We are a start-up supplying police bomb squads, and we need a remotely driven bomb disposal robot with an arm. Squads will use it indoors and out to inspect, move and disrupt suspect objects.

1. Volume is 30 a year. The first five must be with squads eight months after order, and we expect to change details after hearing from them.
2. Build cost is to stay under €70,000 each, without disruptors.
3. Lift 30 kg at full forward reach, on level ground, with the load at least 2,000 mm ahead of the vehicle's centre. Lift 75 kg close in.
4. Handle 30 kg at 1,000 mm from the centre in any direction without turning the vehicle.
5. Pick up from the ground and from shelves 1,800 mm high. Grip objects up to 180 mm wide.
6. Pass a clear door opening of 850 mm. The running gear may be 1,600 mm long at most.
7. Weigh no more than 320 kg, which is what our van ramps take.
8. Drive at 4 km/h on the level and climb a 20° ramp. Ground clearance is to be 125 mm.
9. Cross a 100 mm block under one front or rear corner without the vehicle rolling sideways.
10. Work for two hours on a charge. The vans have 24 V chargers.
11. Carry and fire two of the squads' water-jet disruptors (44 mm barrel, 1.9 kg each). The firing circuits must stay dead until armed both at the robot and by command.
12. The operator, out of sight, must see ahead, behind, the whole scene and the object being gripped.
13. On a stop or loss of power, everything holds where it is. After a stop, the driving pictures stay live.
14. Work in rain and mud. One person must be able to change a wheel or a battery with hand tools.

# The design

**What 30 kg at full reach means**

With the lower arm 39° forward and the rest level, the load's centre lies 635 × sin 39° + 1,200 + 640 = 2,240 mm from the turret's axis. At the elbow the load makes 294 N × 1.84 m = 541 Nm. Forearm, wrist and claw add about 500 Nm, an estimate from their masses. So the elbow must hold about 1,040 Nm, and the whole arm puts about 1,460 Nm on the shoulder's line. These moments also try to tip a vehicle that has to pass a door.

**The main choices**

| Question | Chosen | Alternative, and why it loses |
|---|---|---|
| Running gear | Six driven wheels, 515 mm between axles | Four wheels on the same 1,030 mm base leave 625 mm between tyres, where a high kerb can reach the hull. Six leave 110 mm. |
| End axles | Rocking 12° each way, with a lock | Rigid axles roll the hull on a block. Free ones leave only a diamond of support, which a load held towards a corner tips sooner. |
| Arm drive | Three hydraulic cylinders | At full reach the elbow's cylinder must push 1,040 Nm / 0.105 m = 9.9 kN. Electric spindles would each need a motor and gearbox of their own, where cylinders share one power pack. |
| Elbow cylinder's foot | On the turret | On the lower arm, it would leave the shoulder drive all 1,460 Nm instead of about 550. |
| Structure | Aluminium plate | Titanium costs more to buy and machine. Castings need patterns, which the squads' changes would scrap. |

**Wheels that follow the ground, then stand firm**

The tyres are 405 mm in diameter, on a 560 mm track. On a 20° ramp each wheel needs 2,752 N × sin 20° × 0.2025 m / 6 = 32 Nm plus rolling drag. The 50:1 gearmotors give 50 Nm, and 110 at peak. At 63 rpm they drive at 4.8 km/h. Each hub shaft runs in two 6206 bearings, so the gearbox carries torque only.

Each end axle rocks on a hollow 40 mm pin, through which the motor leads pass. A hydraulic locking cylinder acts 88 mm above that pin. With 2.8 kN on one wheel it bears 2.8 × 280 / 88 = 8.9 kN, and it holds 12. Its valves are shut without current. Both locks are shut while the arm works, so the robot stands on its corner wheels.

**Sharing the arm's moment**

The elbow cylinder runs from the turret straight to the forearm and makes a near-parallelogram with the lower arm. At full reach it also relieves the shoulder, whose own two cylinders are left with about 550 Nm.

The elbow's 50 mm bore at 100 bar gives 1,963 mm² × 10 MPa × 0.95 = 18.6 kN. On the 105 mm lever at full reach that is 1,960 Nm; on the range's shortest lever, 63.5 mm, it is 1,180 Nm. The two shoulder cylinders have 40 mm bores.

All pins of the arm's cylinders are 20 mm. The worst is the elbow's base pin. Stalled at 125 bar it bears 24.5 kN, and its bending moment is 24.5 kN × (15 + 15 + 2 + 28) mm / 8 = 184 Nm. On 785 mm³ that is 234 MPa, about a third of the quenched and tempered steel's yield.

**Turning, tilting and gripping**

The turret turns without end on a bought slewing ring. On a 5° cross slope the full arm asks 1,460 × sin 5° = 127 Nm of it, and its worm gearmotor and 75:23 gears give 300.

The wrist also has 300 Nm. A level claw with 30 kg needs 294 N × 0.64 m = 188 Nm plus about 55 for its own weight. For 75 kg the claw must hang at least 60° down.

A ball screw closes the jaws with 550 N at the pads. Each finger has two pads, so that a round handle lodges between them.

**Power, sight and firing**

Two 12 V, 60 Ah batteries sit low at the hull's ends, over a 10 mm steel floor that also serves as ballast. One contactor feeds all drives. Opening it applies the brakes and shuts the cylinders' holding valves and the axle locks. The computer, the radio and both driving cameras are fed ahead of it and stay on. Pan-tilt cameras stand on a mast and on the wrist, and a small one hangs under the claw's root. A pan-tilt camera's weight lies ahead of its tilt axis and could turn a plain geared servo once the contactor opens, so these servos have self-locking worm gears.

The firing unit has its own rail through a key on the deck. Its outputs stay shorted until a coded arm command is followed by a fire command.

All leads to the forearm pass a slip ring in the turret's bore and run inside the lower arm's beams. Six hoses curl round the cylinders' base pins and open as the arm reaches out.

**Pieces that need no moulds**

| Pieces | Material | Process | What it asks of the shape |
|---|---|---|---|
| Hull walls, deck, axles, camera housings | 6061-T6 | Laser or milling | Flat plates, screws into edges |
| Arm beams, forearm and wrist sides, turret cheeks, yoke | 7075-T6 | Milling, laser | Pockets open to one face |
| Lids, hood, mudguards | 5052-H32 | Laser, bending | One thickness, few bends |
| Rim halves | 5052-H32 | Spinning | Round, even wall |
| Pins, hub shafts, steel gears | 42CrMo4 | Turning; gears hobbed and hardened | Round, with room for the hob |
| Spindle, finger plates | Stainless 303, 304 | Turning; laser | Bar and plate sizes |
| Floor | S235 | Laser, drilling | Flat |
| Cowls, switch pods | PA12 | Powder sintering | Free form |
| Camera, pan and rotor gaskets, finger pads | EPDM | Laser | Flat sheet |

Motors, cylinders, power pack, slewing ring, bearings and all electronics but the power board are bought.

**Building and mending it**

The hull is screwed, reamed and dowelled first. Then come hubs, axles, electronics and deck, followed by turret, lower arm, cylinders and forearm. The wrist is built up on its shaft, with the claw assembled beforehand, and the wheels go on last. A wheel comes off with one centre nut, and its own screws keep the rim halves together. A battery lifts out through a hatch.

**Check against the brief**

| Need | Verdict |
|---|---|
| First five in eight months | To be tested; no casting patterns or moulds to wait for |
| €70,000 | Not costed; plate, bought drives and mould-free processes serve it |
| 30 kg at 2,000 mm ahead | Drives suffice at 2,240 mm, but about 36 kg would tip it there, so the controller stops 30 kg at 2,080 mm; stability to be tested at that reach |
| 75 kg close in | To be tested; at about 1,000 mm the elbow is near its rated limit |
| 30 kg at 1,000 mm all round | To be tested; sideways 2,752 N × 0.28 m = 771 Nm stand against the load's 294 N × 0.72 m = 212 Nm, but the folded arm's own moment has to be worked out |
| Ground to 1,800 mm | Met; a level claw reaches 2,190 mm, and with the lower arm 39° forward and the forearm 30° down the wrist is 416 mm high, so the 700 mm claw reaches the ground |
| 180 mm objects | Opening met, about 228 mm at the tips; grip to be tested |
| 850 mm door | Met, 736 mm wide |
| 1,600 mm long | Met, 1,435 mm |
| 320 kg | About 280 kg with disruptors, estimated; to be weighed |
| 4 km/h, 20° ramp | Speed and torque met by calculation; tyre grip to be tested |
| 125 mm clearance | Met, 140 mm under the wheel motors' flanges |
| 100 mm block | Met, 560 × sin 12° = 116 mm, with that axle unlocked and the other locked, as the middle wheels then hang 25 mm clear |
| Two hours | To be tested; 1,440 Wh nominal allows 720 W at most; charging from the vans' 24 V through the rear socket is to be tried too |
| Disruptors, arming | Both clamps have two 44 mm bores; their hold against recoil has to be worked out, and the arming chain is to be tested |
| Views | Met by the cameras; radio range to be tested |
| Hold on stop, live pictures | Not yet met by the jaws, the rest to be tested; brakes and valves hold wheels, arm and axles, and self-locking servos hold the pan-tilt cameras. The jaws' ball screw can run back and drop the load: its motor needs a brake, which isn't in the model yet, and the claw's roll drive must be shown to hold |
| Rain and mud | To be tested |
| Wheel and battery changes | To be tested; a wheel needs a jack, and a battery means ten hatch screws and four strap screws |

Some limits stay open: the buyer has to be asked whether they will do, or else wrist drive and fingers must change. The furthest reach with 30 kg is allowed only within about 22° of straight ahead, and the downhill slope then in hand has to be worked out. The wrist's drive has no slipping clutch, so the controller weighs the load by the cylinders' pressures and keeps the wrist within its rated 300 Nm. That allows (300 − 55) / 0.64 = 383 N, or 39 kg, on a level claw, and 75 kg only with the claw at least 60° down. The fingers swing, so a wide box is held on its edges, and 75 kg needs a handle rather than smooth sides. The wrist may rise more than 40° above the forearm only while its camera looks nearly ahead.

**When the front wheels become a hinge**

At full reach the arm's own moment is 1,460 − 659 = 801 Nm. That leaves 2,752 N × 0.515 m − 801 Nm = 616 Nm, which 616 / 1.725 = 357 N, or 36 kg, use up. 30 kg is 82 % of that, and lifting machines are kept to 75 %. So the controller stops 30 kg at 0.515 + 616 / 392 = 2.08 m, and at 2.24 m it allows 27 kg.

This limit and the wrist's are settings of the controller. No robot is released until both have been tried with weights.

design.py (build123d, millimetres) builds the pieces and their assembly, and ends with product, the parts list, where each made piece names the folder of its shop programs. Part 1 of 6:

FILE: design.py
"""Six-wheeled bomb disposal robot: lockable rocking end axles, turret, parallelogram arm on three hydraulic cylinders, wrist, claw and two pan-tilt cameras.

x points forwards, y to the robot's left. A piece's origin is its own axis, or the pivot of the link that it belongs to.
"""

import math
from collections import namedtuple
from dataclasses import dataclass, replace

from build123d import *


# ---------------------------------------------------------------- Axes and links
TYRE_D, WHEELBASE, TRACK = 405, 515, 560
AXLE_Z = TYRE_D / 2
ROCK_Z, ROCK = 231, 12  # the end axles roll about this height, so many degrees each way
SHOULDER_Z = 505
LOWER_ARM, LEAN = 635, 49  # shoulder to elbow, leaning back from upright
WRIST_AT, FOREARM_DIP = (1200, 20), 5  # wrist axis from the elbow
WRIST_DIP = 25  # against the forearm
CLAW_Z, CLAW_TIP = -38, 700  # claw axis and tip from the wrist axis
BASE_PIN = (150, 35)  # all three cylinders stand on this line, from the shoulder
ARM_PIN = (93, 594)  # rod eye in the lower arm
YOKE_PIN = (145, 9)  # rod eye in the forearm, so near the elbow that 252 of stroke give its 120 degrees
MAST_TOP, MAST_PAN, MAST_TILT = (572, 0, 312), 0, 18
SHELF_TOP, WRIST_PAN, WRIST_TILT = (126, 0, 76), 42, 40
TILT_AT = (66, 88)  # tilt axis from the foot of a pan-tilt unit

# ---------------------------------------------------------------- General
CH = -0.5  # as the third number of a corner: a lead-in chamfer; positive numbers are radii
EDGE_BREAK = 0.3  # taken off the cut edges that a hand meets, on pieces too large to tumble; not drawn
RUN = 0.05  # running clearance, taken off the shaft
PRESS, SNUG = 0.06, 0.015  # interference of bushes and pins; of bearing rings, as m5 and N7 give it
DOWEL_SLIP = 0.05  # blind dowel holes can't be reamed together, so those of one piece take a stock reamer this much over size
CLOSE = 0.04  # pressing a bush in closes its bore by this much
COAT = 0.04  # hard chrome or hard anodising adds this to a journal
SHEET = 3
GASKET_T, GASKET_GAP = 1, 0.8  # flat rubber, free and squeezed
PITCH = {3: 0.5, 4: 0.7, 5: 0.8, 6: 1, 8: 1.25, 10: 1.5}
CLEARANCE = {3: 3.4, 4: 4.5, 5: 5.5, 6: 6.6, 8: 9, 10: 11}
COARSE = {5: 5.8}  # ISO 273 coarse, for holes that lie two bends apart
CAP_HEAD = {3: 5.5, 4: 7, 5: 8.5, 6: 10, 8: 13, 10: 16}
BUTTON_HEAD = {3: 5.7, 4: 7.6, 5: 9.5, 6: 10.5, 8: 14, 10: 17.5}
CAP, BUTTON, SUNK, GRUB, DOWEL = "ISO4762", "ISO7380", "ISO10642", "ISO4026", "ISO2338"
KEYS = {12: (4, 1.8), 16: (5, 2.3), 22: (6, 2.8), 45: (6, 2.8), 50: (14, 3.8)}  # shaft -> DIN 6885 key width, depth in the hub; the hollow 45 takes a small key
COLLAR, END_WASHERS = 2, {12: (4.3, 16, 1.5), 22: (9, 28, 3)}  # a motor shaft's shoulder; shaft -> its washer's hole, outside, thickness
CLIPS, CLIP_PLAY = {8: (6, 12, 0.7, 4), 10: (8, 16, 1, 4), 20: (15, 29, 1.5, 5)}, 0.6  # DIN 6799: pin -> groove, outside, thickness, the pin's tail from the groove on; a pin's end play
NYLOCS = {4: (7, 3.2, 5), 5: (8, 4.7, 6.2)}  # ISO 10511: thread -> across flats, height of the hexagon, height

# ---------------------------------------------------------------- Wheels: z runs outwards from the hull's side
HULL_X, HULL_Y, HULL_LOW, HULL_TOP = 430, 165, 155, 336
WHEEL_MID = TRACK / 2 - HULL_Y
BEAD_R = 99.3  # the free bead, stretched onto the rim's 8 inch seat
RIM_LINE = [(20.15, 2), (75, 2), (75, 30), (86.5, 37), (86.5, 52), (99.5, 59), (99.5, 76.5), (111, 76.5), (113.6, 85.5)]
RIM_T, RIM_BEND, VALVE_Z, VALVE_D, VALVE_BEND = 4, 4, 17, 11.5, 45
HUB_FACE = WHEEL_MID - RIM_T
CARCASS = [(116, 74.5), (145, 87), (167, 79), (181, 60), (189.5, 30), (192.5, 0)]
TYRE_ROOM = [(118, 65), (145, 78), (160, 71), (171, 54), (179, 28), (182, 0)]
KNOB = [(-14, -22), (-5, -22), (-3, -11), (3, -11), (5, -22), (14, -22), (9, 0), (14, 22), (5, 22), (3, 11), (-3, 11), (-5, 22), (-14, 22), (-9, 0)]
SHOULDER_LUG = [(178, 58), (186, 69), (176, 82), (160, 88), (158, 80)]
KNOBS, KNOB_ROW, KNOB_TILT = 28, 42, 14
HUB_BEARING = (30, 62, 16)  # 6206
HUB_SEATS, HUB_KEYWAY = (46, 74), (36, 76)
HUB_FLOAT = 1.5  # the gearmotor's shaft slides in the hub, and its shoulder stays this far off
HUB_FLANGE, HUB_SPIGOT, HUB_THREAD, CARRIER_PCD = 89, 40, 36, 104
DRIVE_PEGS, RIM_PCD = [(-36, 0), (36, 0)], 120
MOTOR_D, MOTOR_FLANGE, MOTOR_BACK = 80, 6, -133
MOTOR_SOCKET = (37, -118)  # its face from the axis, and its place along it
DRIVE_SHAFT, WORM_SHAFT, SMALL_SHAFT = 16, 22, 12

# ---------------------------------------------------------------- Hull
SIDE_T, END_T, BAY_T, FLOOR_T, HATCH_T = 10, 15, 12, 10, 4
FOAM_T, FOAM_GAP = 3, 2  # gaskets and pads, free and squeezed
HULL_IN = HULL_Y - SIDE_T
SIDE_MID, END_MID = HULL_Y - SIDE_T / 2, HULL_X - END_T / 2
BULKHEAD = (211, 226)
HATCH_Z = HULL_TOP + FOAM_GAP
HATCH_TOP = HATCH_Z + HATCH_T
HOOD_X, HOOD_Y, HOOD_Z, HOOD_SLOPE, HOOD_FLAP = 137, 327, 445, 55, 170
DECK_R, DECK_Y, DECK_LOW, DECK_TOP = 240, 190, 400, 412
DECK_X = 211  # the hatches and batteries lift out past its ends
PANEL_X, STOP_Y = 192, 100
CHARGE_Y, KEY_Y, ARMING_Y = 58, 88, 118  # both keys and the charging socket stand at the rear
POD_Y, POD_LOW, POD_WALL, POD_ROW, POD_EAR = (42, 134), 356, 4, 88, 12  # the box under them; its screws and lead holes lie in one row, so far down the slope
GLAND_AT, BAY_VENT_AT, GAS_OUTLET_AT = (300, 138), (72, 16), (134, 290)
HATCH_VENT_AT, VENT_COWL, VENT_COWL_EARS = (242, -135), (40, 34, 42), [(26, 0), (0, 23)]
GUARD_Y = 80
GUARD_LINE = [(-GUARD_Y + 1.5, 440), (-GUARD_Y + 1.5, HATCH_TOP + 1.5), (GUARD_Y - 1.5, HATCH_TOP + 1.5), (GUARD_Y - 1.5, 440)]
GUARD_SIDE = [(232, 335), (232, 395), (250, 436, 10), (350, 398, 30), (457, 410, 26), (457, 356, 20), (428, 356), (428, 335)]
DRIVE_CAMERA = (367, 0, 386)
BATTERY, BATTERY_X = (175, 242, 175), 313.7  # EN 50342 case LB2
DEGAS_AT, DEGAS_BARB = (30, 134, 158), 10  # the elbow in a battery's central degassing port
DRIVER, WRIST_DRIVER, COMPUTER, RADIO, HOOD_BOX = (100, 90, 30), (70, 84, 18), (130, 100, 32), (130, 80, 30), (100, 72, 24)
DRIVERS_AT = [(125, -70), (-125, 70), (-125, -70)]  # front, middle and rear wheels
ARM_DRIVER_AT, TILT_SENSOR_AT, TILT_SENSOR = (125, 70), (130, 0), (50, 36, 20)
TRAY_Z, TRAY_POSTS, ISOLATOR_H = 252, [(x, y) for x in (-192, 192) for y in (-128, 128)], 15
TRAY_TOP = TRAY_Z + SHEET
COMPUTER_AT, BOARD_AT, CONTACTOR_AT, FUSE_AT, BUS_AT = (-110, -85), (110, -82), (60, 100), (145, 100), (-90, 100)
SWITCHGEAR_H, BUS_STUDS, BUS_OUTLETS = 28, [(x, 15) for x in (-48, -24, 24, 48)], [(x, -15) for x in range(-50, 51, 20)]
BOARD, BOARD_HOLES, BOARD_LIFT = (140, 90, 1.6), [(x, y) for x in (-64, 0, 64) for y in (-39, 39)], 8
BOARD_PLUGS = {"key": (-48, 35), "coil": (-18, 35), "battery": (18, 35), "stop": (48, 35), "computer": (-48, -35), "enable": (-18, -35), "video": (18, -35)}

# ---------------------------------------------------------------- End axles: x from the wheels' axis
AXLE_BACK, AXLE_FRONT, AXLE_WALL, AXLE_TOP = -72, 58, 15, 290
AXLE_LOW = HULL_LOW + SHEET
AXLE_CHEEK = [(-72, 155), (62, 155, 8), (84, 185, 20), (91, 226, 40), (83, 286, 20), (41, 318, 20), (22, 333, 10), (-52, 333, 12), (-72, 293)]
TOW_EYES = [(73, 204), (71, 270), (-43, 316), (14, 316)]
NOSE_Y, NOSE_X, NOSE_LOW = 92, 87, 169
PIVOT_D, PIVOT_BUSH, PIVOT_FLANGE, BUSH_FLANGE = 40, 44, 10.8, 2
PIVOT_PORT_X = -3  # where the leads enter the pivot from above
STOP_PIN_Y, STOP_PIN_D, STOP_PIN_SHANK = 110, 30, 25
LOCK_X, LOCK_Z, LOCK_SPAN = -62, 319, 135  # the locking cylinder lies across the axle, its rod's pin over the pivot
LOCK_D, LOCK_BORE, LOCK_ROD, LOCK_STROKE, LOCK_PISTON, LOCK_BARREL = 32, 25, 12, 40, 10, (22, 27, 89)  # the barrel's foot, the bore's floor and the barrel's head
LOCK_PIN, LOCK_EYE, LOCK_LUG, LOCK_FORK = 10, 12, 10, 22  # pin, radius round it, widths of lug and fork
LOCK_COIL, ANCHOR_Y, ANCHOR_Z = Vector(61, -13, 41), (22, 76), (312, 334)  # where its lead leaves, and the block that holds its rod
EAR_EDGE, EAR_ROOT = LOCK_EYE - LOCK_SPAN, 7  # the inner side of the ear that holds its foot, and the radius under it

# ---------------------------------------------------------------- Turret: from the shoulder
RING_R, RING_H, RING_SEAT = (125, 148, 170), 48, 1.5  # seats in deck and table centre the slewing ring, and with it the gears
RING_Z = DECK_TOP - RING_SEAT
COLLECTOR_D, COLLECTOR_LOW, ROTOR_BOSS = 70, 356, (64, 52)  # the slip ring: its pilot, its underside from the floor, its flatted top
ROTOR_FLOAT, ROTOR_GRIP, ROTOR_PLATE_D = 1, 0.8, 114  # its rotor's shoulder stays so far under the gasket, whose hole is so much under size
ROTOR_COLLAR = (24, 8)  # radius and height of the bearing that keeps the rotor in its brush housing
TURRET_MODULE, TURRET_TEETH, TURRET_PINION = 2, 75, 23
TURRET_PINION_Z, ENCODER_PINION_Z = (14.5, 41.5), (18, 32)  # from the mounting face
TURRET_CENTRES = TURRET_MODULE * (TURRET_TEETH + TURRET_PINION) / 2
TABLE_LOW = RING_Z + RING_H - RING_SEAT - SHOULDER_Z
TABLE_STEP, TABLE_TOP, SKIRT_R = -39, -30, 186
ROTOR_TOP = TABLE_TOP + GASKET_GAP + SHEET
ARM_Y, ARM_W, ARM_COVER = 187, 36, 6
ARM_IN, ARM_OUT = ARM_Y - ARM_W / 2, ARM_Y + ARM_W / 2
CHEEK_IN, CHEEK_OUT = (153, 168), (206, 212)
FORK_Y = (14.5, 29.5)
EAR = [(172, 57, 22), (128, 57, 21.9)]
TURRET_CHEEK = [(-98, -30), (109, -30, 30), (168, -10, 20), (176, 20, 10), (172, 33), *EAR, (128, 6, 12), (82, 6, 25), (51, 27, 10), (29, 40, 20), (-40, 36, 30), (-98, 50, 3)]
FORK_LUG = [(95, -30), (172, -30), *EAR, (128, 2, 12), (95, -8, 4)]
CHEEK_TIES = [(-86, -17), (95, -17), (142, -4)]
SPACER_SPIGOT = (12, 3)
RISERS = {"right": (15, -18), "left": (15, 20), "elbow": (15, 10), "lamp": (24, -8), "power": (-21, -19), "firing": (-21, -12), "pump": (-24, -4), "valves": (-24, 5),
          "video": (-21, 12), "network": (-21, 19)}  # the slip ring's leads
PACK_AT, PACK_D, PACK_L, MANIFOLD = (-110, 14), 76, 290, (80, 70)  # the hydraulic power pack lies across the table
PACK_FRONT, PORT_Y, PORT_Z = PACK_AT[0] + MANIFOLD[0] / 2, 26, (0, 22, 44)
PORT_D, PORT_DEPTH, PORT_FLATS, BANJO_RISE, BANJO_TAIL = 10, 8, 14, 16, 26  # ISO 9974 ports M10 x 1; a banjo's hose leaves so high over the port, so far from it
HOSE_D, HOSE_BEND, LEAD_LOOP = 6, 30, 25
LAMP_AT, LAMP_DIP = (100, -98), 38
SHAFT_D, ARM_BUSH = 30, 34
PIN_D, EYE_D, EYE_BOSS = 20, 42, 28  # every cylinder's eyes take the pin that ISO 6020-2 gives the 50 bore; across an eye, and the boss on each side of it
PIVOT_CAP = (58, 10)

# ---------------------------------------------------------------- Lower arm: z from shoulder to elbow
ARM_SIDE = [(-28, -28, 26.5), (20, -28, 27), (57, 70, 60), (56, 195, 200), (41, 347, 60), (53, 440, 200), (54, 522, 14), (104, 538, 14), (116, 585, 30), (108, 620, 20),
            (10, 675, 25), (-43, 630, 25), (-3, 590, 12), (-24, 531, 30), (-30, 494, 5), (-52, 516, 2), (-59, 444, 40), (-34, 311, 300), (-23, 200, 200), (-23, 60, 100)]
ARM_CHANNEL = [(-4, 58, 11), (36, 58, 11), (36, 195), (23, 347), (34, 450), (43, 596, 11), (18, 596, 11), (-8, 480), (-2, 326)]
ARM_POCKET = [(70, 500), (140, 500), (140, 680), (70, 680)]
ARM_SCREW_ROWS = [(32, 646), (55, 628), (54, 595), (50, 563), (45, 524), (44, 486), (44, 451), (41, 417), (37, 385), (32, 347), (36, 311), (40, 273), (43, 234), (46, 195),
                  (47, 153), (47, 114), (46, 75), (7, 590), (-4, 563), (-15, 526), (-21, 485), (-19, 379), (-24, 345), (-24, 307), (-19, 269), (-16, 229), (-14, 191),
                  (-14, 152), (-14, 113), (-14, 86)]
BEAM_PLATE, BEAM_PLATE_T = [(-15, 472, 4), (-16, 411, 4), (-36, 411, 4), (-50, 440, 8), (-49, 454, 8), (-35, 472, 4)], 4
ARM_BOLT_PAIR, ARM_KNOB_AT = [(-25, 463), (-26, 421)], (-39, 445)
ARM_TIE, ARM_PORTS = (-14, 326), [(24, 135), (29, 580)]
CYLINDER_CAPS, CYLINDER_NOSE = (26, 62, 340, 372), 400
STROKE = 255
PISTON_L = CYLINDER_CAPS[2] - CYLINDER_CAPS[1] - STROKE
Ram = namedtuple("Ram", "size bore rod foot shut")  # across the body, bore, rod, width of the foot, and between the pins when shut
SHOULDER_CYLINDER, ELBOW_CYLINDER = Ram(58, 40, 18, 37, 471), Ram(70, 50, 25, 28, 490)
FOOT_PORTS = [(11, 53), (-1, 36)]  # in each side of the foot's cap: to the piston's side, and to the rod's
OUTER_CURL, INNER_CURL, LONE_CURL = (45, 45), (27, 33), (62, 35)  # a hose's slant from its port, and its radius round the pin
SENSOR_POD, SENSOR_LEAD_Z = (5, 26), 52  # the pressure sensors' cover under that cap: how proud, how wide

# ---------------------------------------------------------------- Forearm: from the elbow
FORE_IN, FORE_Y, FORE_CHEEK = 78, 84, 90
FORE_LOW, FORE_TOP, FORE_HIGH, FORE_BACK = -40, 80, 116, -104
FORE_SIDE = [(FORE_BACK, FORE_LOW), (392, FORE_LOW), (412, -58, 12), (478, -58, 20), (505, FORE_LOW), (530, FORE_LOW), (636, -74, 150), (742, -87, 23), (746, -54, 6),
             (819, FORE_LOW, 100), (893, FORE_LOW, 60), (943, -57, 5), (944, -84, 22), (990, -84, 22), (991, -55, 5), (1066, FORE_LOW),
             (1260, FORE_LOW, 59.99), (1260, FORE_TOP, 59.99), (524, FORE_TOP), (348, FORE_HIGH), (FORE_BACK, FORE_HIGH, 2)]
FORE_EYES = [(720, -60), (967, -60)]
FORE_CHEEK_SIDE = [(-120, FORE_LOW, 8), (522, FORE_LOW, 4), (524, FORE_TOP), (348, FORE_HIGH, 30), (-17, FORE_HIGH, 10), (-120, 36, 10)]
WEBS, WEB_T, WEB_ROWS = (536, 733, 1079), 20, (54, 13, -19)
FORE_TIES = [(661, -21), (868, 6), (795, 4)]
YOKE_X, YOKE_Y, BACK_T = 215, (10.5, 22.5), 15
YOKE_LOW, YOKE_ARCH, YOKE_PORTS, YOKE_PORT_D = -36, (30, 20), [(-56, 8), (56, 8)], 24  # its legs' ends, the half width and top of the arch between them, the leads' holes
LUG_FACE, LUG_TOP = YOKE_X - WEB_T / 2 + 3, 102  # the yoke's lugs stand in a rebate, whose wall takes the cylinder's upward thrust
HOOD_LINE = [(FORE_BACK, FORE_HIGH - 1.5), (348, FORE_HIGH - 1.5), (514, FORE_TOP + 1.5), (546, FORE_TOP + 1.5)]
ANTENNA_X, GPS_X, AERIAL_PLATE_TOP = -36, 75, 126
MOUNT_AT, FORE_TERMINALS = (342, 20), (482, 26)
FORE_DRIVER_X, RADIO_X, RADIO_DROP, HOOD_BOX_AT, ELBOW_PORT = 599, 20, 20, (286, 38), (80, 30)
BACK_SOCKETS = [(-52, 42), (-20, 76)]
PITCH_MODULE, PITCH_TEETH, PITCH_PINION, PITCH_RISE, PITCH_PINION_Z = 2.5, 40, 19, 12, (14, 44)
PITCH_CENTRES = PITCH_MODULE * (PITCH_TEETH + PITCH_PINION) / 2
PITCH_SLANT = math.degrees(math.asin(PITCH_RISE / PITCH_CENTRES))
PITCH_MOTOR_AT = (WRIST_AT[0] - PITCH_CENTRES * math.cos(math.radians(PITCH_SLANT)), WRIST_AT[1] + PITCH_RISE)
WORM_HEAD, WORM_HOLES = 100, [(x, y) for x in (-28, 28) for y in (-28, 28)]  # the turret's and the wrist's gearbox: face to back, and the holes in its back
WORM_AXIS, WORM_MOTOR_L, OUTPUT_STAGE, OUTPUT_PILOT, OUTPUT_PCD = (30, -68), 225, (90, 42), (50, 12), 72
HOUSING_H, HOUSING_LEGS = 2 * FORE_IN - WORM_HEAD, (-41.5, 50)
WRIST_SHAFT, WRIST_BUSH, WRIST_BUSH_Y = 50, 55, FORE_Y - 0.5
TERMINAL, TERMINAL_POCKET, BACKING_T = (54, 50, 12), 8, 1
MAST_FOOT, MAST_Y, MAST_T, MAST_LEAN = (572, 96), 15, 2, 10
MAST_TUBE = 70  # it is cut from tube this deep
MAST_HEAD_LOW = 296
SEAT_T, SEAT_HOLES = 10, [(-45, 72), (45, 72)]  # the plate under the lid that carries the mast

# ---------------------------------------------------------------- Pan-tilt units and cameras
PAN_BASE, PAN_TOP, TURNTABLE_Z = (120, 92, 24), 27, (28, 38)
PAN_RIM, PAN_DRAIN = PAN_BASE[2] - GASKET_GAP, (51, 0)
TILT_Y = (-60, -36)
TILT_SIDE = [(-25, 38), (38, 38), (47, 56, 8), (96, 63, 22), (96, 118, 22), (58, 117, 30), (-20, 81, 10), (-28, 56, 10)]
TILT_TAIL, TILT_PORT, STUB_D, STUB_DEPTH = (8, 66), 9, 10, 4
SERVO_H, SERVO_PILOT, SERVO_PCD = 19, 26, 14
CAMERA_X, CAMERA_Y, CAMERA_Z, FACE_X = (-25, 50), 35, 31, 80
COVER_T = 6
CAMERA_RIM = CAMERA_Y - COVER_T - GASKET_GAP
PILOT_RING, FACE_RING, SQUEEZE = (24, 1), (40, 2), 0.2  # O-rings, bore and cord, and the share of the cord that is squeezed
FACE_HALF = [(32, -33, 5), (32, -12, 6), (69, -8, 10), (69, 31, 8)]
LAMPS, LAMP_D, WINDOW_D = [(-46, 11), (46, 11)], 30, 46

# ---------------------------------------------------------------- Wrist: from its axis
WRIST_IN, WRIST_Y, WRIST_LOW, WRIST_TOP, LID_TOP = 86, 94, -87, 10, 14
WRIST_SIDE = [(-103, 14, 12), (-103, -38, 50), (-72, -74, 50), (-19, -86, 100), (209, -95, 10), (228, -90), (295, -90, 4), (295, 14, 4), (243, 14), (88, 38, 12), (84, 76, 10), (-6, 92, 12)]
WRIST_WALLS = {"back": (66, 78), "middle": (205, 225), "front": (275, 295)}
COWL_ROWS, COWL_HOLES = [(208, 84, 14), (198, 81, 36), (170, 62, 58)], [(92, -15), (92, 45), (155, 0)]  # front, half width, height
WRIST_TIES = [(174, 1.5), (174, -78.5)]
WRIST_TERMINALS, TOP_TERMINALS = (251, -33), (250, -22)
ROLL_MODULE, ROLL_TEETH, ROLL_PINION, ROLL_PINION_Z = 1.5, 60, 20, (23, 41)
ROLL_CENTRES = ROLL_MODULE * (ROLL_TEETH + ROLL_PINION) / 2
ROLL_BEARING = (45, 68, 12)  # 71909
GUN_Y, GUN_Z, GUN_D, GUN_X = 155, (-11, -91), 44, (165, 635)  # the wide open claw rolls past the barrels
GUN_BAR_Y, CLAMPS_X, CLAMP_T, RAIL_Z, RAIL_X = 108, (268, 386), 15, (34, 44), (140, 480)
LASERS, LASER_D = [(118, 38), (190, 38)], 16

# ---------------------------------------------------------------- Claw: along its axis, from the wrist axis
SPINDLE_X, SPINDLE_BORE, FLANGE_X, FLANGE_D = 193, 33, (298, 310), 110
BODY_D, BODY_FLATS, BODY_END, PALM_Z = 92, 358, 385, (20.5, 28.5)
FINGER_PIVOT, FINGER_LEVER, CROSS_PIN, FINGER_Z = (455, 50), (465, 16), (420, 26), (14, 20)
FINGER_SIDE = [(438, 60, 13), (470, 68, 40), (530, 83, 80), (585, 68, 80), (636, 27, 30), (657, 17, 4), (657, 3), (618, 3, 3), (604, 23, 30), (572, 47, 60), (530, 58, 60),
               (490, 49, 30), (477, 35, 12), (476, 5, 10), (455, 5, 10)]
FINGER_TIES = [(490, 60.5), (530, 69.5), (578, 57), (606, 36)]
FINGER_TIP = [(620, 3), (CLAW_TIP, 3), (CLAW_TIP, 9, 2), (657, 17), (636, 25, 6), (620, 25, 4)]
PALM_HALF = [(BODY_FLATS, 40), (395, 40, 20), (440, 64, 20), (470, 64, 14), (470, 36, 12), (432, 20, 12)]
JAW_TRAVEL, JAW_LEAD, LINK_Z = 13, 4, (8.3, 13.3)
JAW_SCREW, JAW_NUT, JAW_NOSE = 16, 30, 24
JAW_MOTOR_X, THRUST_D, THRUST_X = 225, 48, (315, 352)  # the jaw drive's tail, and the housing of its thrust bearing
PAD_L, PAD_GAP = 30, 19  # a round load lodges between a finger's two pads
FINGER_PIN, FINGER_BUSH, JAW_PIN = 10, 14, 8
LINK_L = math.dist(FINGER_LEVER, CROSS_PIN)

X, Y, Z = Vector(1, 0, 0), Vector(0, 1, 0), Vector(0, 0, 1)
CUT, KEEP = Mode.SUBTRACT, Mode.INTERSECT
HERE, HALF_TURN = Location(), Rot(0, 0, 180)


# ================================================================ Sketches and features
def polar(r, angle):
    return r * math.cos(math.radians(angle)), r * math.sin(math.radians(angle))


def circle_of(pcd, count, first=0):
    return [polar(pcd / 2, first + k * 360 / count) for k in range(count)]


def facing(point, out, x_dir=None):
    """A place at the point, with its z along out."""
    return Plane(point, x_dir=x_dir, z_dir=out).location


def outline(corners):
    """A closed outline; a corner's third number rounds it, or chamfers it if negative."""
    points = [c[:2] for c in corners]
    clockwise = sum(a[0] * b[1] - a[1] * b[0] for a, b in zip(points, points[1:] + points[:1])) < 0
    with BuildSketch() as sketch:
        Polygon(*(points[::-1] if clockwise else points), align=None)
        for u, v, size in (c for c in corners if len(c) == 3):
            corner = sketch.vertices().sort_by_distance((u, v, 0))[0]
            fillet(corner, size) if size > 0 else chamfer(corner, -size)
    return sketch.sketch


def rect(u0, u1, v0, v1, r=0):
    return outline([(u, v, r) if r else (u, v) for u, v in ((u0, v0), (u1, v0), (u1, v1), (u0, v1))])


def centred(length, width, r=0):
    return rect(-length / 2, length / 2, -width / 2, width / 2, r)


def discs(d, *centres):
    with BuildSketch() as sketch:
        with Locations(*(centres or [(0, 0)])):
            Circle(d / 2)
    return sketch.sketch


def hexagon(across_flats, *centres):
    with BuildSketch() as sketch:
        with Locations(*(centres or [(0, 0)])):
            RegularPolygon(across_flats / 2, 6, major_radius=False)
    return sketch.sketch


def slot(a, b, width):
    with BuildSketch() as sketch:
        SlotCenterPoint((Vector(a) + Vector(b)) / 2, b, width)
    return sketch.sketch


def strip(line, t, r):
    """The section of a sheet of thickness t, bent along a centre line with inside radius r."""
    points = [Vector(p) for p in line]
    ways = [(b - a).normalized() for a, b in zip(points, points[1:])]
    left, right = [], []
    for p, before, after in zip(points, ways[:1] + ways, ways + ways[-1:]):
        shift, turn = Z.cross(before + after) * (t / 2 / (1 + before.dot(after))), before.cross(after).Z
        for side, q, inside in ((left, p + shift, turn > 0), (right, p - shift, turn < 0)):
            side.append((q.X, q.Y, r if inside else r + t) if abs(turn) > 1e-6 else (q.X, q.Y))
    return outline(left + right[::-1])


def teeth(module, count, backlash=0.1):
    """A 20 degree involute spur gear, with a tooth on +x."""
    pitch, pressure = module * count / 2, math.radians(20)
    base, tip, root = pitch * math.cos(pressure), pitch + module, pitch - 1.25 * module
    involute = lambda a: math.tan(a) - a
    half = lambda r: math.degrees((math.pi * module / 2 - backlash) / (2 * pitch) + involute(pressure) - involute(math.acos(min(base / r, 1))))
    foot = max(base, root)
    with BuildLine() as tooth:
        for side in (-1, 1):
            ThreePointArc(*(polar(r, side * half(r)) for r in (foot, pitch, tip)))
            if foot > root:
                Line(polar(root, side * half(foot)), polar(foot, side * half(foot)))
        ThreePointArc(*(polar(tip, k * half(tip)) for k in (-1, 0, 1)))
        Line(polar(root, half(foot)), polar(root, 360 / count - half(foot)))
    return Face(Wire([edge.rotate(Axis.Z, k * 360 / count) for k in range(count) for edge in tooth.edges()]))


def upright(sketch, z0, z1, mode=Mode.ADD):
    """Extrudes a sketch in x and y."""
    extrude(Plane.XY.offset(z0) * sketch, z1 - z0, dir=Z, mode=mode)


def across(sketch, y0, y1, mode=Mode.ADD):
    """Extrudes a sketch in x and z."""
    extrude(Plane.XZ.offset(-y0) * sketch, y1 - y0, dir=Y, mode=mode)


def along(sketch, x0, x1, mode=Mode.ADD):
    """Extrudes a sketch in y and z."""
    extrude(Plane.YZ.offset(x0) * sketch, x1 - x0, dir=X, mode=mode)


def turned(corners, mode=Mode.ADD, at=HERE):
    """Revolves an outline in r and z."""
    revolve(at * (Plane.XZ * outline(corners)), Axis.Z.located(at), mode=mode)


def sleeve(bore, d, z0, z1):
    turned([(bore / 2, z0, CH), (d / 2, z0, CH), (d / 2, z1, CH), (bore / 2, z1, CH)])


def seat(d, depth, point, out):
    """A bore with a lead-in, sunk into the face at the point."""
    turned([(0, 0), (d / 2 - CH, 0), (d / 2, CH), (d / 2, -depth), (0, -depth)], CUT, facing(point, out))


def keyway(d, z0, z1):
    width, depth = KEYS[d]
    upright(rect(0, d / 2 + depth, -width / 2, width / 2), z0, z1, CUT)


def shaft_room(d, z0, z1):
    upright(discs(d + 2 * (COLLAR + RUN)), z0, z1, CUT)


def keyed_shaft(d, z0, hub, end_screw=True):
    """A motor's shaft for a hub between these heights; an end screw draws a pinion against its shoulder."""
    (width, depth), (shoulder, end) = KEYS[d], hub
    turned([(0, z0), (d / 2 + COLLAR, z0), (d / 2 + COLLAR, shoulder), ((d - RUN) / 2, shoulder), ((d - RUN) / 2, end - 0.5, CH), (0, end - 0.5)])
    along(slot((0, shoulder + 1 + width / 2), (0, end - 2 - width / 2), width), 0, d / 2 + depth - 0.3)
    if end_screw:
        tap(SHAFT_SCREWS[d].at(Pos(0, 0, end)))


# ================================================================ Screw patterns
# Screws without a locking nut, and the hub caps, are set with medium threadlocker. The fixed seams of hull, switch pods, axles, forearm, wrist and tilt housings,
# the servos' output faces, and all screws and leads through these and the cameras' walls, are bedded in sealant; neither is drawn
@dataclass(frozen=True)
class Screws:
    """Screws of one size: each spot is under a head, z outwards; grip is the thickness that they clamp. A dowel's spot is its outer end, its grip the length to the joint."""

    standard: str
    d: float
    length: float
    grip: float
    spots: list

    def at(self, *places):
        return replace(self, spots=[place * spot for place in places for spot in self.spots])

    @property
    def both(self):
        """With their mirror images on the other side of y = 0."""
        flip = lambda v: Vector(v.X, -v.Y, v.Z)
        return replace(self, spots=self.spots + [facing(flip(s.position), flip(s.z_axis.direction)) for s in self.spots])


def on_z(z, way, points):
    return [facing((x, y, z), Z * way) for x, y in points]


def on_y(y, way, points):
    return [facing((x, y, z), Y * way) for x, z in points]


def on_x(x, way, points):
    return [facing((x, y, z), X * way) for y, z in points]


def grid(us, vs):
    return [(u, v) for u in us for v in vs]


def clear(*patterns, sink=0, series=CLEARANCE):
    """Clearance holes, countersunk for such heads, or counterbored as deep as sink."""
    low, high = (Align.CENTER, Align.CENTER, Align.MAX), (Align.CENTER, Align.CENTER, Align.MIN)
    for s in patterns:
        with Locations(*s.spots):
            Cylinder(series[s.d] / 2, s.grip + 0.1, align=low, mode=CUT)
            if s.standard == SUNK:
                Cone(s.d / 2, 1.12 * s.d, 0.62 * s.d, align=low, mode=CUT)
            if sink:
                Cylinder(CAP_HEAD[s.d] / 2 + 0.5, sink, align=high, mode=CUT)


def tap(*patterns):
    """Tapped holes, drilled three and a half pitches past the screws' tips."""
    for s in patterns:
        with Locations(*(spot * Pos(0, 0, -s.grip) for spot in s.spots)):
            Cylinder(s.d / 2, s.length - s.grip + 3.5 * PITCH[s.d], align=(Align.CENTER, Align.CENTER, Align.MAX), mode=CUT)


def ream(*patterns, play=0):
    """Dowel holes, with a lead-in on each side of the joint; with play, the piece slips over dowels that are pressed into its mate."""
    for s in patterns:
        for joint in (spot * Pos(0, 0, -s.grip) for spot in s.spots):
            seat(s.d + play, s.length - s.grip + 1, joint.position, joint.z_axis.direction)
            seat(s.d + play, s.grip + 1, joint.position, -joint.z_axis.direction)


def box_holes(size):
    return grid((10 - size[0] / 2, size[0] / 2 - 10), (10 - size[1] / 2, size[1] / 2 - 10))


def box_sockets(size):
    return grid((6 - size[0] / 2, size[0] / 2 - 6), (-28, -9, 9, 28))


def box_screws(size, grip, length):
    """Four screws up into the tapped base of a bought box."""
    return Screws(BUTTON, 4, length, grip, on_z(-grip, -1, box_holes(size)))


# Wheels and hull
SHAFT_SCREWS = {d: Screws(CAP, thread, length, END_WASHERS[d][2], on_z(END_WASHERS[d][2], 1, [(0, 0)])) for d, thread, length in ((12, 4, 10), (22, 8, 16))}
RIGHT_HUB = facing((0, -HULL_Y, AXLE_Z), -Y, X)
FLAP = Location((HOOD_X, 0, HOOD_Z), (0, HOOD_SLOPE, 0))  # the outer face of a mudguard's slope, x down it
TURRET_MOTOR = Location((-TURRET_CENTRES, 0, DECK_LOW), (0, 0, 20))
PEG_SCREWS = Screws(CAP, 6, 10, 0, on_z(HUB_FACE, 1, DRIVE_PEGS))  # their heads drive the rim
RIM_SCREWS = Screws(SUNK, 4, 16, 2 * RIM_T, on_z(RIM_T, 1, circle_of(RIM_PCD, 6)))  # they keep the halves shut when the wheel is off
CARRIER_SCREWS = Screws(CAP, 8, 25, 16, on_z(16, 1, circle_of(CARRIER_PCD, 4, 45)))
END_SCREWS = Screws(BUTTON, 6, 25, SIDE_T, on_y(-HULL_Y, -1, grid([END_MID], (190, 230, 270, 310)))).both
END_DOWELS = Screws(DOWEL, 8, 24, SIDE_T, on_y(-HULL_Y, -1, grid([END_MID], (170, 325)))).both  # they carry the end axle's load and moment, 1.1 kN each at the rated lift
BULKHEAD_SCREWS = Screws(BUTTON, 6, 25, SIDE_T, on_y(-HULL_Y, -1, grid([sum(BULKHEAD) / 2], (190, 280)))).both
FLOOR_SCREWS = Screws(BUTTON, 5, 20, FLOOR_T, on_z(HULL_LOW - FLOOR_T, -1, grid((-390, -280, -170, -70, 70, 170, 280, 390), (-SIDE_MID, SIDE_MID))
                                                   + grid((-END_MID, END_MID), (-120, -40, 40, 120))))
HATCH_SCREWS = Screws(CAP, 5, 15, HATCH_TOP - HULL_TOP, on_z(HATCH_TOP, 1, grid((240, 322, 404), (-SIDE_MID, SIDE_MID)) + grid((220, END_MID), (-90, 90))))
DECK_SCREWS = Screws(BUTTON, 6, 25, DECK_TOP - DECK_LOW, on_z(DECK_TOP, 1, grid((-143, -115, 115, 143), (-SIDE_MID, SIDE_MID))))
DECK_CORNER_SCREWS = Screws(CAP, 8, 10, 0, on_z(DECK_TOP, 1, [(165, -160)])).both  # they blank two accessory holes
FLAP_SCREWS = Screws(BUTTON, 5, 12, SHEET, on_z(0, 1, grid((82, 116), (-SIDE_MID, SIDE_MID)))).at(FLAP, HALF_TURN * FLAP)
BAY_SCREWS = Screws(BUTTON, 4, 20, SIDE_T, on_y(-HULL_Y, -1, grid((68, 128), [-SHEET - BAY_T / 2]))).both.at(FLAP)
BAY_FACE = FLAP * Pos(0, 0, -SHEET)  # the outer face of a bay end
BAY_VENT, BAY_PORTS = BAY_FACE * Pos(*BAY_VENT_AT), {y: BAY_FACE * Pos(POD_ROW, y) for y in (CHARGE_Y, KEY_Y, ARMING_Y)}
POD_SCREWS = Screws(BUTTON, 4, 10, POD_WALL, on_z(POD_WALL, 1, grid([POD_ROW], (POD_Y[0] - POD_EAR / 2, POD_Y[1] + POD_EAR / 2)))).at(BAY_FACE)
HATCH_VENT = Pos(*HATCH_VENT_AT, HATCH_TOP)
VENT_COWL_SCREWS = Screws(BUTTON, 4, 8, 4, on_z(4, 1, VENT_COWL_EARS))
GUARD_HOLES = grid((255, 400), (-55, 55))
GUARD_STUDS = Screws(BUTTON, 5, 16, 0, on_z(HATCH_Z, -1, GUARD_HOLES))  # screwed up through the tapped hatch
STRAP_SCREWS = Screws(BUTTON, 4, 6, 2, on_z(HULL_LOW + 2, 1, grid((BATTERY_X - 10, BATTERY_X + 10), (-135, 135))))
BATTERY_STOP = (BATTERY_X + BATTERY[0] / 2, HULL_X - END_T - 0.5)
STOP_SCREWS = Screws(BUTTON, 5, 20, FLOOR_T, on_z(HULL_LOW - FLOOR_T, -1, grid([sum(BATTERY_STOP) / 2], (-80, 80))))
POST_SCREWS = Screws(BUTTON, 5, 20, FLOOR_T, on_z(HULL_LOW - FLOOR_T, -1, TRAY_POSTS))
TRAY_SCREWS = Screws(BUTTON, 5, 8, SHEET, on_z(TRAY_TOP, 1, TRAY_POSTS))
DRIVER_SCREWS = box_screws(DRIVER, FLOOR_T, 16).at(*(Pos(x, y, HULL_LOW) for x, y in [*DRIVERS_AT, ARM_DRIVER_AT]))
COMPUTER_SCREWS = box_screws(COMPUTER, SHEET, 10).at(Pos(*COMPUTER_AT, TRAY_TOP))
GEAR_FEET = [(-18, 0), (18, 0)]
SWITCHGEAR_SCREWS = Screws(BUTTON, 4, 10, SHEET, on_z(-SHEET, -1, GEAR_FEET)).at(*(Pos(x, y, TRAY_TOP) for x, y in (CONTACTOR_AT, FUSE_AT, BUS_AT)))
TILT_SENSOR_SCREWS = Screws(BUTTON, 4, 16, FLOOR_T, on_z(-FLOOR_T, -1, GEAR_FEET)).at(Pos(*TILT_SENSOR_AT, HULL_LOW))
BOARD_SCREWS = Screws(BUTTON, 3, 6, BOARD[2], on_z(BOARD[2], 1, BOARD_HOLES)).at(Pos(*BOARD_AT, TRAY_TOP + BOARD_LIFT))
CAMERA_FEET = [(-17, 0), (40, 0)]
SHOE_SCREWS = Screws(SUNK, 4, 20, DRIVE_CAMERA[2] - CAMERA_Z - HATCH_TOP, on_z(HATCH_TOP - DRIVE_CAMERA[2], -1, CAMERA_FEET))
PIVOT_SCREWS = Screws(SUNK, 8, 25, PIVOT_FLANGE, on_z(PIVOT_FLANGE, 1, circle_of(80, 6)))
PIVOT_PLACE = facing((HULL_X, 0, ROCK_Z), X, Y)
ANCHOR_FACE = WHEELBASE + LOCK_X + LOCK_LUG / 2
ANCHOR_SCREWS = Screws(CAP, 8, 40, ANCHOR_FACE - HULL_X, on_x(ANCHOR_FACE, 1, grid((ANCHOR_Y[0] + 10, ANCHOR_Y[1] - 10), [sum(ANCHOR_Z) / 2])))
ANCHOR_DOWEL = Screws(DOWEL, 10, 24, 14, on_x(HULL_X + 14, 1, [(sum(ANCHOR_Y) / 2, sum(ANCHOR_Z) / 2)]))

# End axles
WALLS_X = (AXLE_BACK + AXLE_WALL / 2, AXLE_FRONT - AXLE_WALL / 2)
AXLE_SCREWS = Screws(BUTTON, 6, 25, SIDE_T, on_y(-HULL_Y, -1, grid(WALLS_X[:1], (170, 240, 283)) + grid(WALLS_X[1:], (252, 278)))).both
AXLE_DOWELS = Screws(DOWEL, 6, 20, SIDE_T, on_y(-HULL_Y, -1, grid(WALLS_X[:1], (185, 225)) + grid(WALLS_X[1:], (185, 265)))).both
LOCK_PLACE, LOCK_GLAND_AT = facing((LOCK_X, -LOCK_SPAN, LOCK_Z), Y, X), (28, -50)
AXLE_LID_HOLES = grid(WALLS_X, (-106, 0, 106))
AXLE_LID_SCREWS = Screws(BUTTON, 4, 10, SHEET, on_z(AXLE_TOP + SHEET, 1, AXLE_LID_HOLES) + on_z(HULL_LOW, -1, AXLE_LID_HOLES))
NOSE_SCREWS = Screws(BUTTON, 5, 40, NOSE_X - AXLE_FRONT, on_x(NOSE_X, 1, grid((-31, 31), (192, 270)) + grid((-75, 75), [ROCK_Z])))

# Turret and lower arm
RING_SCREWS = Screws(CAP, 8, 40, 30, on_z(RING_Z + 30, 1, circle_of(318, 12, 15)))
TABLE_HOLES = circle_of(272, 8, 22.5)  # clear of the shoulder shaft and the fork
TABLE_SCREWS = Screws(CAP, 8, 25, TABLE_STEP - TABLE_LOW - RING_SEAT, on_z(TABLE_STEP, 1, TABLE_HOLES))
COLLECTOR_SCREWS = Screws(CAP, 4, 12, 4, on_z(DECK_LOW - 4, -1, circle_of(82, 3, 50)))
ROTOR_SCREWS = Screws(BUTTON, 4, 10, ROTOR_TOP - TABLE_TOP, on_z(ROTOR_TOP, 1, grid((-42, 42), (-24, 24))))
GEAR_SCREWS = Screws(CAP, 8, 20, TABLE_STEP - TABLE_LOW - 2, on_z(TABLE_STEP, 1, circle_of(96, 6)))
OUTPUT_HOLES = circle_of(OUTPUT_PCD, 4, 45)
OUTPUT_SCREWS = Screws(SUNK, 8, 25, OUTPUT_PILOT[1], on_z(OUTPUT_PILOT[1], 1, OUTPUT_HOLES))
TURRET_MOTOR_SCREWS = OUTPUT_SCREWS.at(TURRET_MOTOR)
ENCODER_HOLES = circle_of(48, 3)
ENCODER_SCREWS = Screws(SUNK, 4, 20, DECK_TOP - DECK_LOW, on_z(DECK_TOP, 1, ENCODER_HOLES)).at(Pos(TURRET_CENTRES, 0, 0))
SKIRT_SCREWS = Screws(BUTTON, 4, 10, SHEET, [facing((x, y, TABLE_LOW + 4), (x, y, 0)) for x, y in circle_of(2 * SKIRT_R, 6, 30)])
CHEEK_SCREWS = Screws(CAP, 8, 25, TABLE_TOP - TABLE_STEP, on_z(TABLE_STEP, -1, grid((-62, -32, 32, 62), [-sum(CHEEK_IN) / 2]))).both
LUG_SCREWS = Screws(CAP, 8, 25, TABLE_TOP - TABLE_STEP - 1, on_z(TABLE_STEP + 1, -1, grid((112, 138, 164), [-sum(FORK_Y) / 2]))).both
TURRET_DOWELS = Screws(DOWEL, 8, 16, 8, on_z(TABLE_TOP + 8, 1, grid((-47, 47), [-sum(CHEEK_IN) / 2]) + grid((125, 151), [-sum(FORK_Y) / 2]))).both
PACK_SCREWS = Screws(CAP, 6, 16, 6, on_z(TABLE_TOP + 6, 1, grid([PACK_AT[0] - 46], (-16, 16)) + grid([PACK_AT[0] + 46], (-11, 11))))
PACK_PORTS = {(s, z): facing((PACK_FRONT, s * PORT_Y, z), X, Y * s) for s, z in grid((-1, 1), PORT_Z)}
LAMP_SCREWS = Screws(BUTTON, 5, 12, 4, on_z(4, 1, grid([-14], (-20, 20))))
LAMP_PLACE = Pos(*LAMP_AT, TABLE_TOP)
TIE_SCREWS = Screws(BUTTON, 8, 55, CHEEK_OUT[1] - CHEEK_IN[1], on_y(-CHEEK_OUT[1], -1, CHEEK_TIES)).both
CAP_SCREW = Screws(SUNK, 10, 25, PIVOT_CAP[1], on_z(PIVOT_CAP[1], 1, [(0, 0)]))
ARM_SCREWS = Screws(SUNK, 5, 16, ARM_COVER, on_y(-ARM_OUT, -1, ARM_SCREW_ROWS)).both
ARM_BOLTS = Screws(BUTTON, 8, 25, ARM_COVER + BEAM_PLATE_T, on_y(-ARM_OUT - BEAM_PLATE_T, -1, ARM_BOLT_PAIR)).both
ARM_KNOBS = Screws(CAP, 6, 20, ARM_BOLTS.grip, on_y(-ARM_OUT - BEAM_PLATE_T, -1, [ARM_KNOB_AT])).both
CROSS_SCREWS = Screws(CAP, 8, 35, 20, on_y(-ARM_IN - 20, -1, [ARM_TIE])).both

# Forearm and mast
LID_ROWS = (-68, 68)
WEB_TAPS = Screws(BUTTON, 6, 16, FORE_Y - FORE_IN, on_y(-FORE_Y, -1, grid([0], WEB_ROWS))).both
FORE_SCREWS = replace(WEB_TAPS, spots=on_y(-FORE_Y, -1, grid(WEBS[:1], WEB_ROWS[2:]) + grid(WEBS[1:], WEB_ROWS[:2]) + FORE_TIES[:2])).both
FORE_CAP_SCREWS = replace(WEB_TAPS, standard=CAP, spots=on_y(-FORE_Y, -1, FORE_TIES[2:])).both
YOKE_SCREWS = Screws(BUTTON, 8, 30, FORE_CHEEK - FORE_IN, on_y(-FORE_CHEEK, -1, grid([YOKE_X], (31, 79)))).both  # class 10.9
YOKE_DOWELS = Screws(DOWEL, 10, 30, FORE_CHEEK - FORE_IN, on_y(-FORE_CHEEK, -1, grid([YOKE_X], (-20, 93)))).both  # below and above the rod's eye, they share its thrust

YOKE_LUG_SCREWS = Screws(CAP, 8, 35, YOKE_X + WEB_T / 2 - LUG_FACE, on_x(YOKE_X + WEB_T / 2, 1, grid([-sum(YOKE_Y) / 2], (32, 60, 88)))).both  # class 10.9
BACK_SCREWS = Screws(BUTTON, 6, 25, FORE_CHEEK - FORE_IN, on_y(-FORE_CHEEK, -1, grid([FORE_BACK + BACK_T / 2], (-22, 20)))).both
FORE_CHEEK_SCREWS = Screws(BUTTON, 6, 12, FORE_CHEEK - FORE_Y, on_y(-FORE_CHEEK, -1, [(412, 25)])).both
HUB_SCREWS = Screws(CAP, 6, 20, 14, on_z(8, 1, circle_of(62, 4, 45)))
HUB_GRUB = Screws(GRUB, 8, 8, -2, on_x((SHAFT_D - RUN - COAT) / 2 + 8, 1, [(0, 45)]))
ELBOW_HUBS = [facing((0, s * FORE_CHEEK, 0), Y * s, -X) for s in (-1, 1)]
MOUNTS = [facing((MOUNT_AT[0], s * FORE_CHEEK, MOUNT_AT[1]), Y * s, X) for s in (-1, 1)]
MOUNT_SCREWS = Screws(BUTTON, 6, 30, 18 + FORE_CHEEK - FORE_Y, on_z(18, 1, grid((-28, 28), (-46, 46))))
RAIL_STUDS = Screws(BUTTON, 4, 8, 0, on_z(18, 1, grid((-30, -8), (-28, 28)) + grid([-19], (-14, 14))))
LID_TAPS = Screws(BUTTON, 4, 12, SHEET, on_z(FORE_TOP, 1, grid([0], LID_ROWS)) + on_z(FORE_LOW, -1, grid([0], LID_ROWS)))
LID_SCREWS = replace(LID_TAPS, spots=on_z(FORE_TOP, 1, grid(WEBS[1:2], LID_ROWS)) + on_z(FORE_LOW, -1, grid(WEBS[:2], LID_ROWS)))
HOOD_SCREWS = replace(LID_TAPS, spots=on_z(FORE_HIGH, 1, grid((FORE_BACK + BACK_T / 2, YOKE_X), LID_ROWS)) + on_z(FORE_TOP + SHEET, 1, grid(WEBS[:1], LID_ROWS)))
NOSE_COVER_SCREWS = replace(LID_TAPS, spots=on_z(FORE_TOP + 2, 1, grid(WEBS[2:], LID_ROWS)) + on_z(FORE_LOW - 2, -1, grid(WEBS[2:], LID_ROWS)))
FORE_DRIVER = Pos(FORE_DRIVER_X, 0, FORE_LOW + SHEET)
FORE_DRIVER_SCREWS = box_screws(DRIVER, SHEET, 10).at(FORE_DRIVER)
RADIO_PLACE = facing((RADIO_X, 0, FORE_HIGH - SHEET - RADIO_DROP), -Z, X)  # it hangs clear of the aerials' plugs
RADIO_SCREWS = box_screws(RADIO, AERIAL_PLATE_TOP - FORE_HIGH + SHEET, 20).at(Pos(0, 0, RADIO_DROP) * RADIO_PLACE)
AERIAL_SCREWS = Screws(CAP, 6, 8, 0, on_z(AERIAL_PLATE_TOP, 1, grid([135], (-24, 24))))  # they blank the holes for a further aerial
FIRING_PLACE, VIDEO_PLACE = (facing((HOOD_BOX_AT[0], s * HOOD_BOX_AT[1], FORE_HIGH - SHEET), -Z, X) for s in (-1, 1))
HOOD_BOX_SCREWS = box_screws(HOOD_BOX, SHEET, 10).at(FIRING_PLACE, VIDEO_PLACE)
HOOD_DIP = math.degrees(math.atan2(HOOD_LINE[1][1] - HOOD_LINE[2][1], HOOD_LINE[2][0] - HOOD_LINE[1][0]))
HOOD_PLUGS = [Location((HOOD_LINE[1][0], 0, HOOD_LINE[1][1]), (0, HOOD_DIP, 0)) * Pos(x, y, SHEET / 2) for x, y in ((62, -50), (72, 5))]
PITCH_MOTOR = facing((PITCH_MOTOR_AT[0], FORE_IN - WORM_HEAD, PITCH_MOTOR_AT[1]), -Y, -X)
PITCH_MOTOR_SCREWS = Screws(SUNK, 6, 16, FORE_Y - FORE_IN, on_z(FORE_IN - FORE_Y - WORM_HEAD, -1, WORM_HOLES)).at(PITCH_MOTOR)
HOUSING_SCREWS = Screws(SUNK, 6, 20, FORE_Y - FORE_IN, on_z(HOUSING_H + FORE_Y - FORE_IN, 1, grid((-14, 26), HOUSING_LEGS)))
HOUSING_DOWELS = replace(HOUSING_SCREWS, standard=DOWEL, spots=on_z(HOUSING_H + FORE_Y - FORE_IN, 1, grid([6], HOUSING_LEGS)))
FOOT_SCREWS = Screws(CAP, 5, 20, 10, on_z(FORE_TOP - SHEET + 10, 1, grid((606, 672), (-11, 11))))
SEAT_SCREWS = Screws(CAP, 5, 30, WEB_T, on_x(WEBS[0] - WEB_T / 2, -1, SEAT_HOLES) + on_x(WEBS[1] + WEB_T / 2, 1, SEAT_HOLES))
MAST_SCREWS = Screws(BUTTON, 5, 10, MAST_T, on_y(-MAST_Y, -1, [(557, 105), (559, 123), (558, 283), (584, 283)])).both
TERMINAL_POSTS = grid((-14, 14), (-13, 13))
TERMINAL_SCREWS = Screws(BUTTON, 4, 16, TERMINAL[2], on_z(TERMINAL[2], 1, [(-22, 0), (22, 0)]))
FORE_TERMINAL_PLACE = facing((FORE_TERMINALS[0], -FORE_CHEEK, FORE_TERMINALS[1]), -Y, X)

# Pan-tilt units and cameras; a servo's origin is on its output axis, in its mounting face
PAN_SERVO = Pos(0, 0, PAN_BASE[2])
TILT_SERVO = facing((TILT_AT[0], TILT_Y[1] - SHEET, TILT_AT[1]), Y, (TILT_AT[0] - TILT_TAIL[0], 0, TILT_AT[1] - TILT_TAIL[1]))
SERVO_HOLES = grid([-34], (-9, 9))
SERVO_SCREWS = Screws(SUNK, 3, 8, SHEET, on_z(SHEET, 1, SERVO_HOLES))
PAN_BASE_SCREWS = Screws(BUTTON, 4, 10, 4, on_z(4, 1, grid((-26, 36), (-24, 24))))
PAN_LID_SCREWS = Screws(SUNK, 3, 10, PAN_TOP - PAN_RIM, on_z(PAN_TOP, 1, grid((-54, 54), (-40, 40))))
TURNTABLE_SCREWS = Screws(CAP, 3, 16, 10, on_z(TURNTABLE_Z[1], 1, circle_of(SERVO_PCD, 3)))
TILT_FOOT_SCREWS = Screws(SUNK, 4, 20, 10, on_z(TURNTABLE_Z[0], -1, grid((-10, 30), [-47]))).both
TILT_COVER_SCREWS = Screws(BUTTON, 3, 8, 2, on_y(TILT_Y[0] - 2, -1, [(-20, 52), (-15, 76), (20, 93.5), (58, 110.5), (87, 105), (88, 77), (54, 63), (14, 43.5)])).both
CAMERA_SCREWS = Screws(CAP, 3, 10, 5, on_y(5 - CAMERA_Y, 1, circle_of(SERVO_PCD, 3)))
CAMERA_COVER_SCREWS = Screws(SUNK, 3, 12, CAMERA_Y - CAMERA_RIM, on_y(CAMERA_Y, 1, grid((-20, 44), (-25.5, 25.5))))
MODULE_HOLES = [(2, -12), (24, 12)]
MODULE_SCREWS = Screws(SUNK, 3, 12, 7, on_z(-CAMERA_Z, -1, MODULE_HOLES))
FACE_SCREWS = Screws(CAP, 4, 30, 23, on_x(CAMERA_X[1] + 23, 1, grid((-18, 18), (-24.5, 24.5))))

# Wrist and claw
WALL_X = {name: sum(faces) / 2 for name, faces in WRIST_WALLS.items()}
CLAW_AXIS = facing((0, 0, 0), X, Y)  # round pieces of the claw are turned about their own z
ROLL_MOTOR = facing((WRIST_WALLS["middle"][0], ROLL_CENTRES, CLAW_Z), X, Y)
WRIST_TERMINAL_PLACES = [facing((WRIST_TERMINALS[0], -WRIST_Y, WRIST_TERMINALS[1]), -Y, X), Pos(*TOP_TERMINALS, LID_TOP)]
WRIST_SCREWS = Screws(BUTTON, 6, 20, WRIST_Y - WRIST_IN, on_y(-WRIST_Y, -1, grid([WALL_X["back"]], (17, -76)) + grid([WALL_X["middle"]], (0, -38, -76))
                                                             + grid([WALL_X["front"]], (2, -78)) + WRIST_TIES)).both
WRIST_DOWELS = Screws(DOWEL, 6, 20, WRIST_Y - WRIST_IN, on_y(-WRIST_Y, -1, grid((WALL_X["middle"], WALL_X["front"]), (-13, -63)))).both  # they line up the roll bearings
WRIST_KNOBS = Screws(CAP, 6, 20, WRIST_Y - WRIST_IN, on_y(-WRIST_Y, -1, [(WALL_X["back"], 60)])).both
WRIST_SHAFT_SCREWS = Screws(SUNK, 8, 25, WRIST_Y - WRIST_IN, on_y(-WRIST_Y, -1, circle_of(35, 4, 45))).both
WRIST_LID_SCREWS = Screws(BUTTON, 4, 10, LID_TOP - WRIST_TOP, on_z(LID_TOP, 1, grid((WALL_X["middle"], WALL_X["front"]), (-60, 60))))
WRIST_FLOOR_SCREWS = Screws(BUTTON, 4, 10, SHEET, on_z(WRIST_LOW - SHEET, -1, grid(WALL_X.values(), (-60, 60))))
COWL_SCREWS = Screws(CAP, 4, 45, 41, on_z(LID_TOP + 41, 1, COWL_HOLES))
WRIST_DRIVER_PLACE = Pos(122, -28, WRIST_LOW)
WRIST_DRIVER_SCREWS = box_screws(WRIST_DRIVER, SHEET, 10).at(WRIST_DRIVER_PLACE)
ROLL_HOLES = circle_of(35, 4, 45)
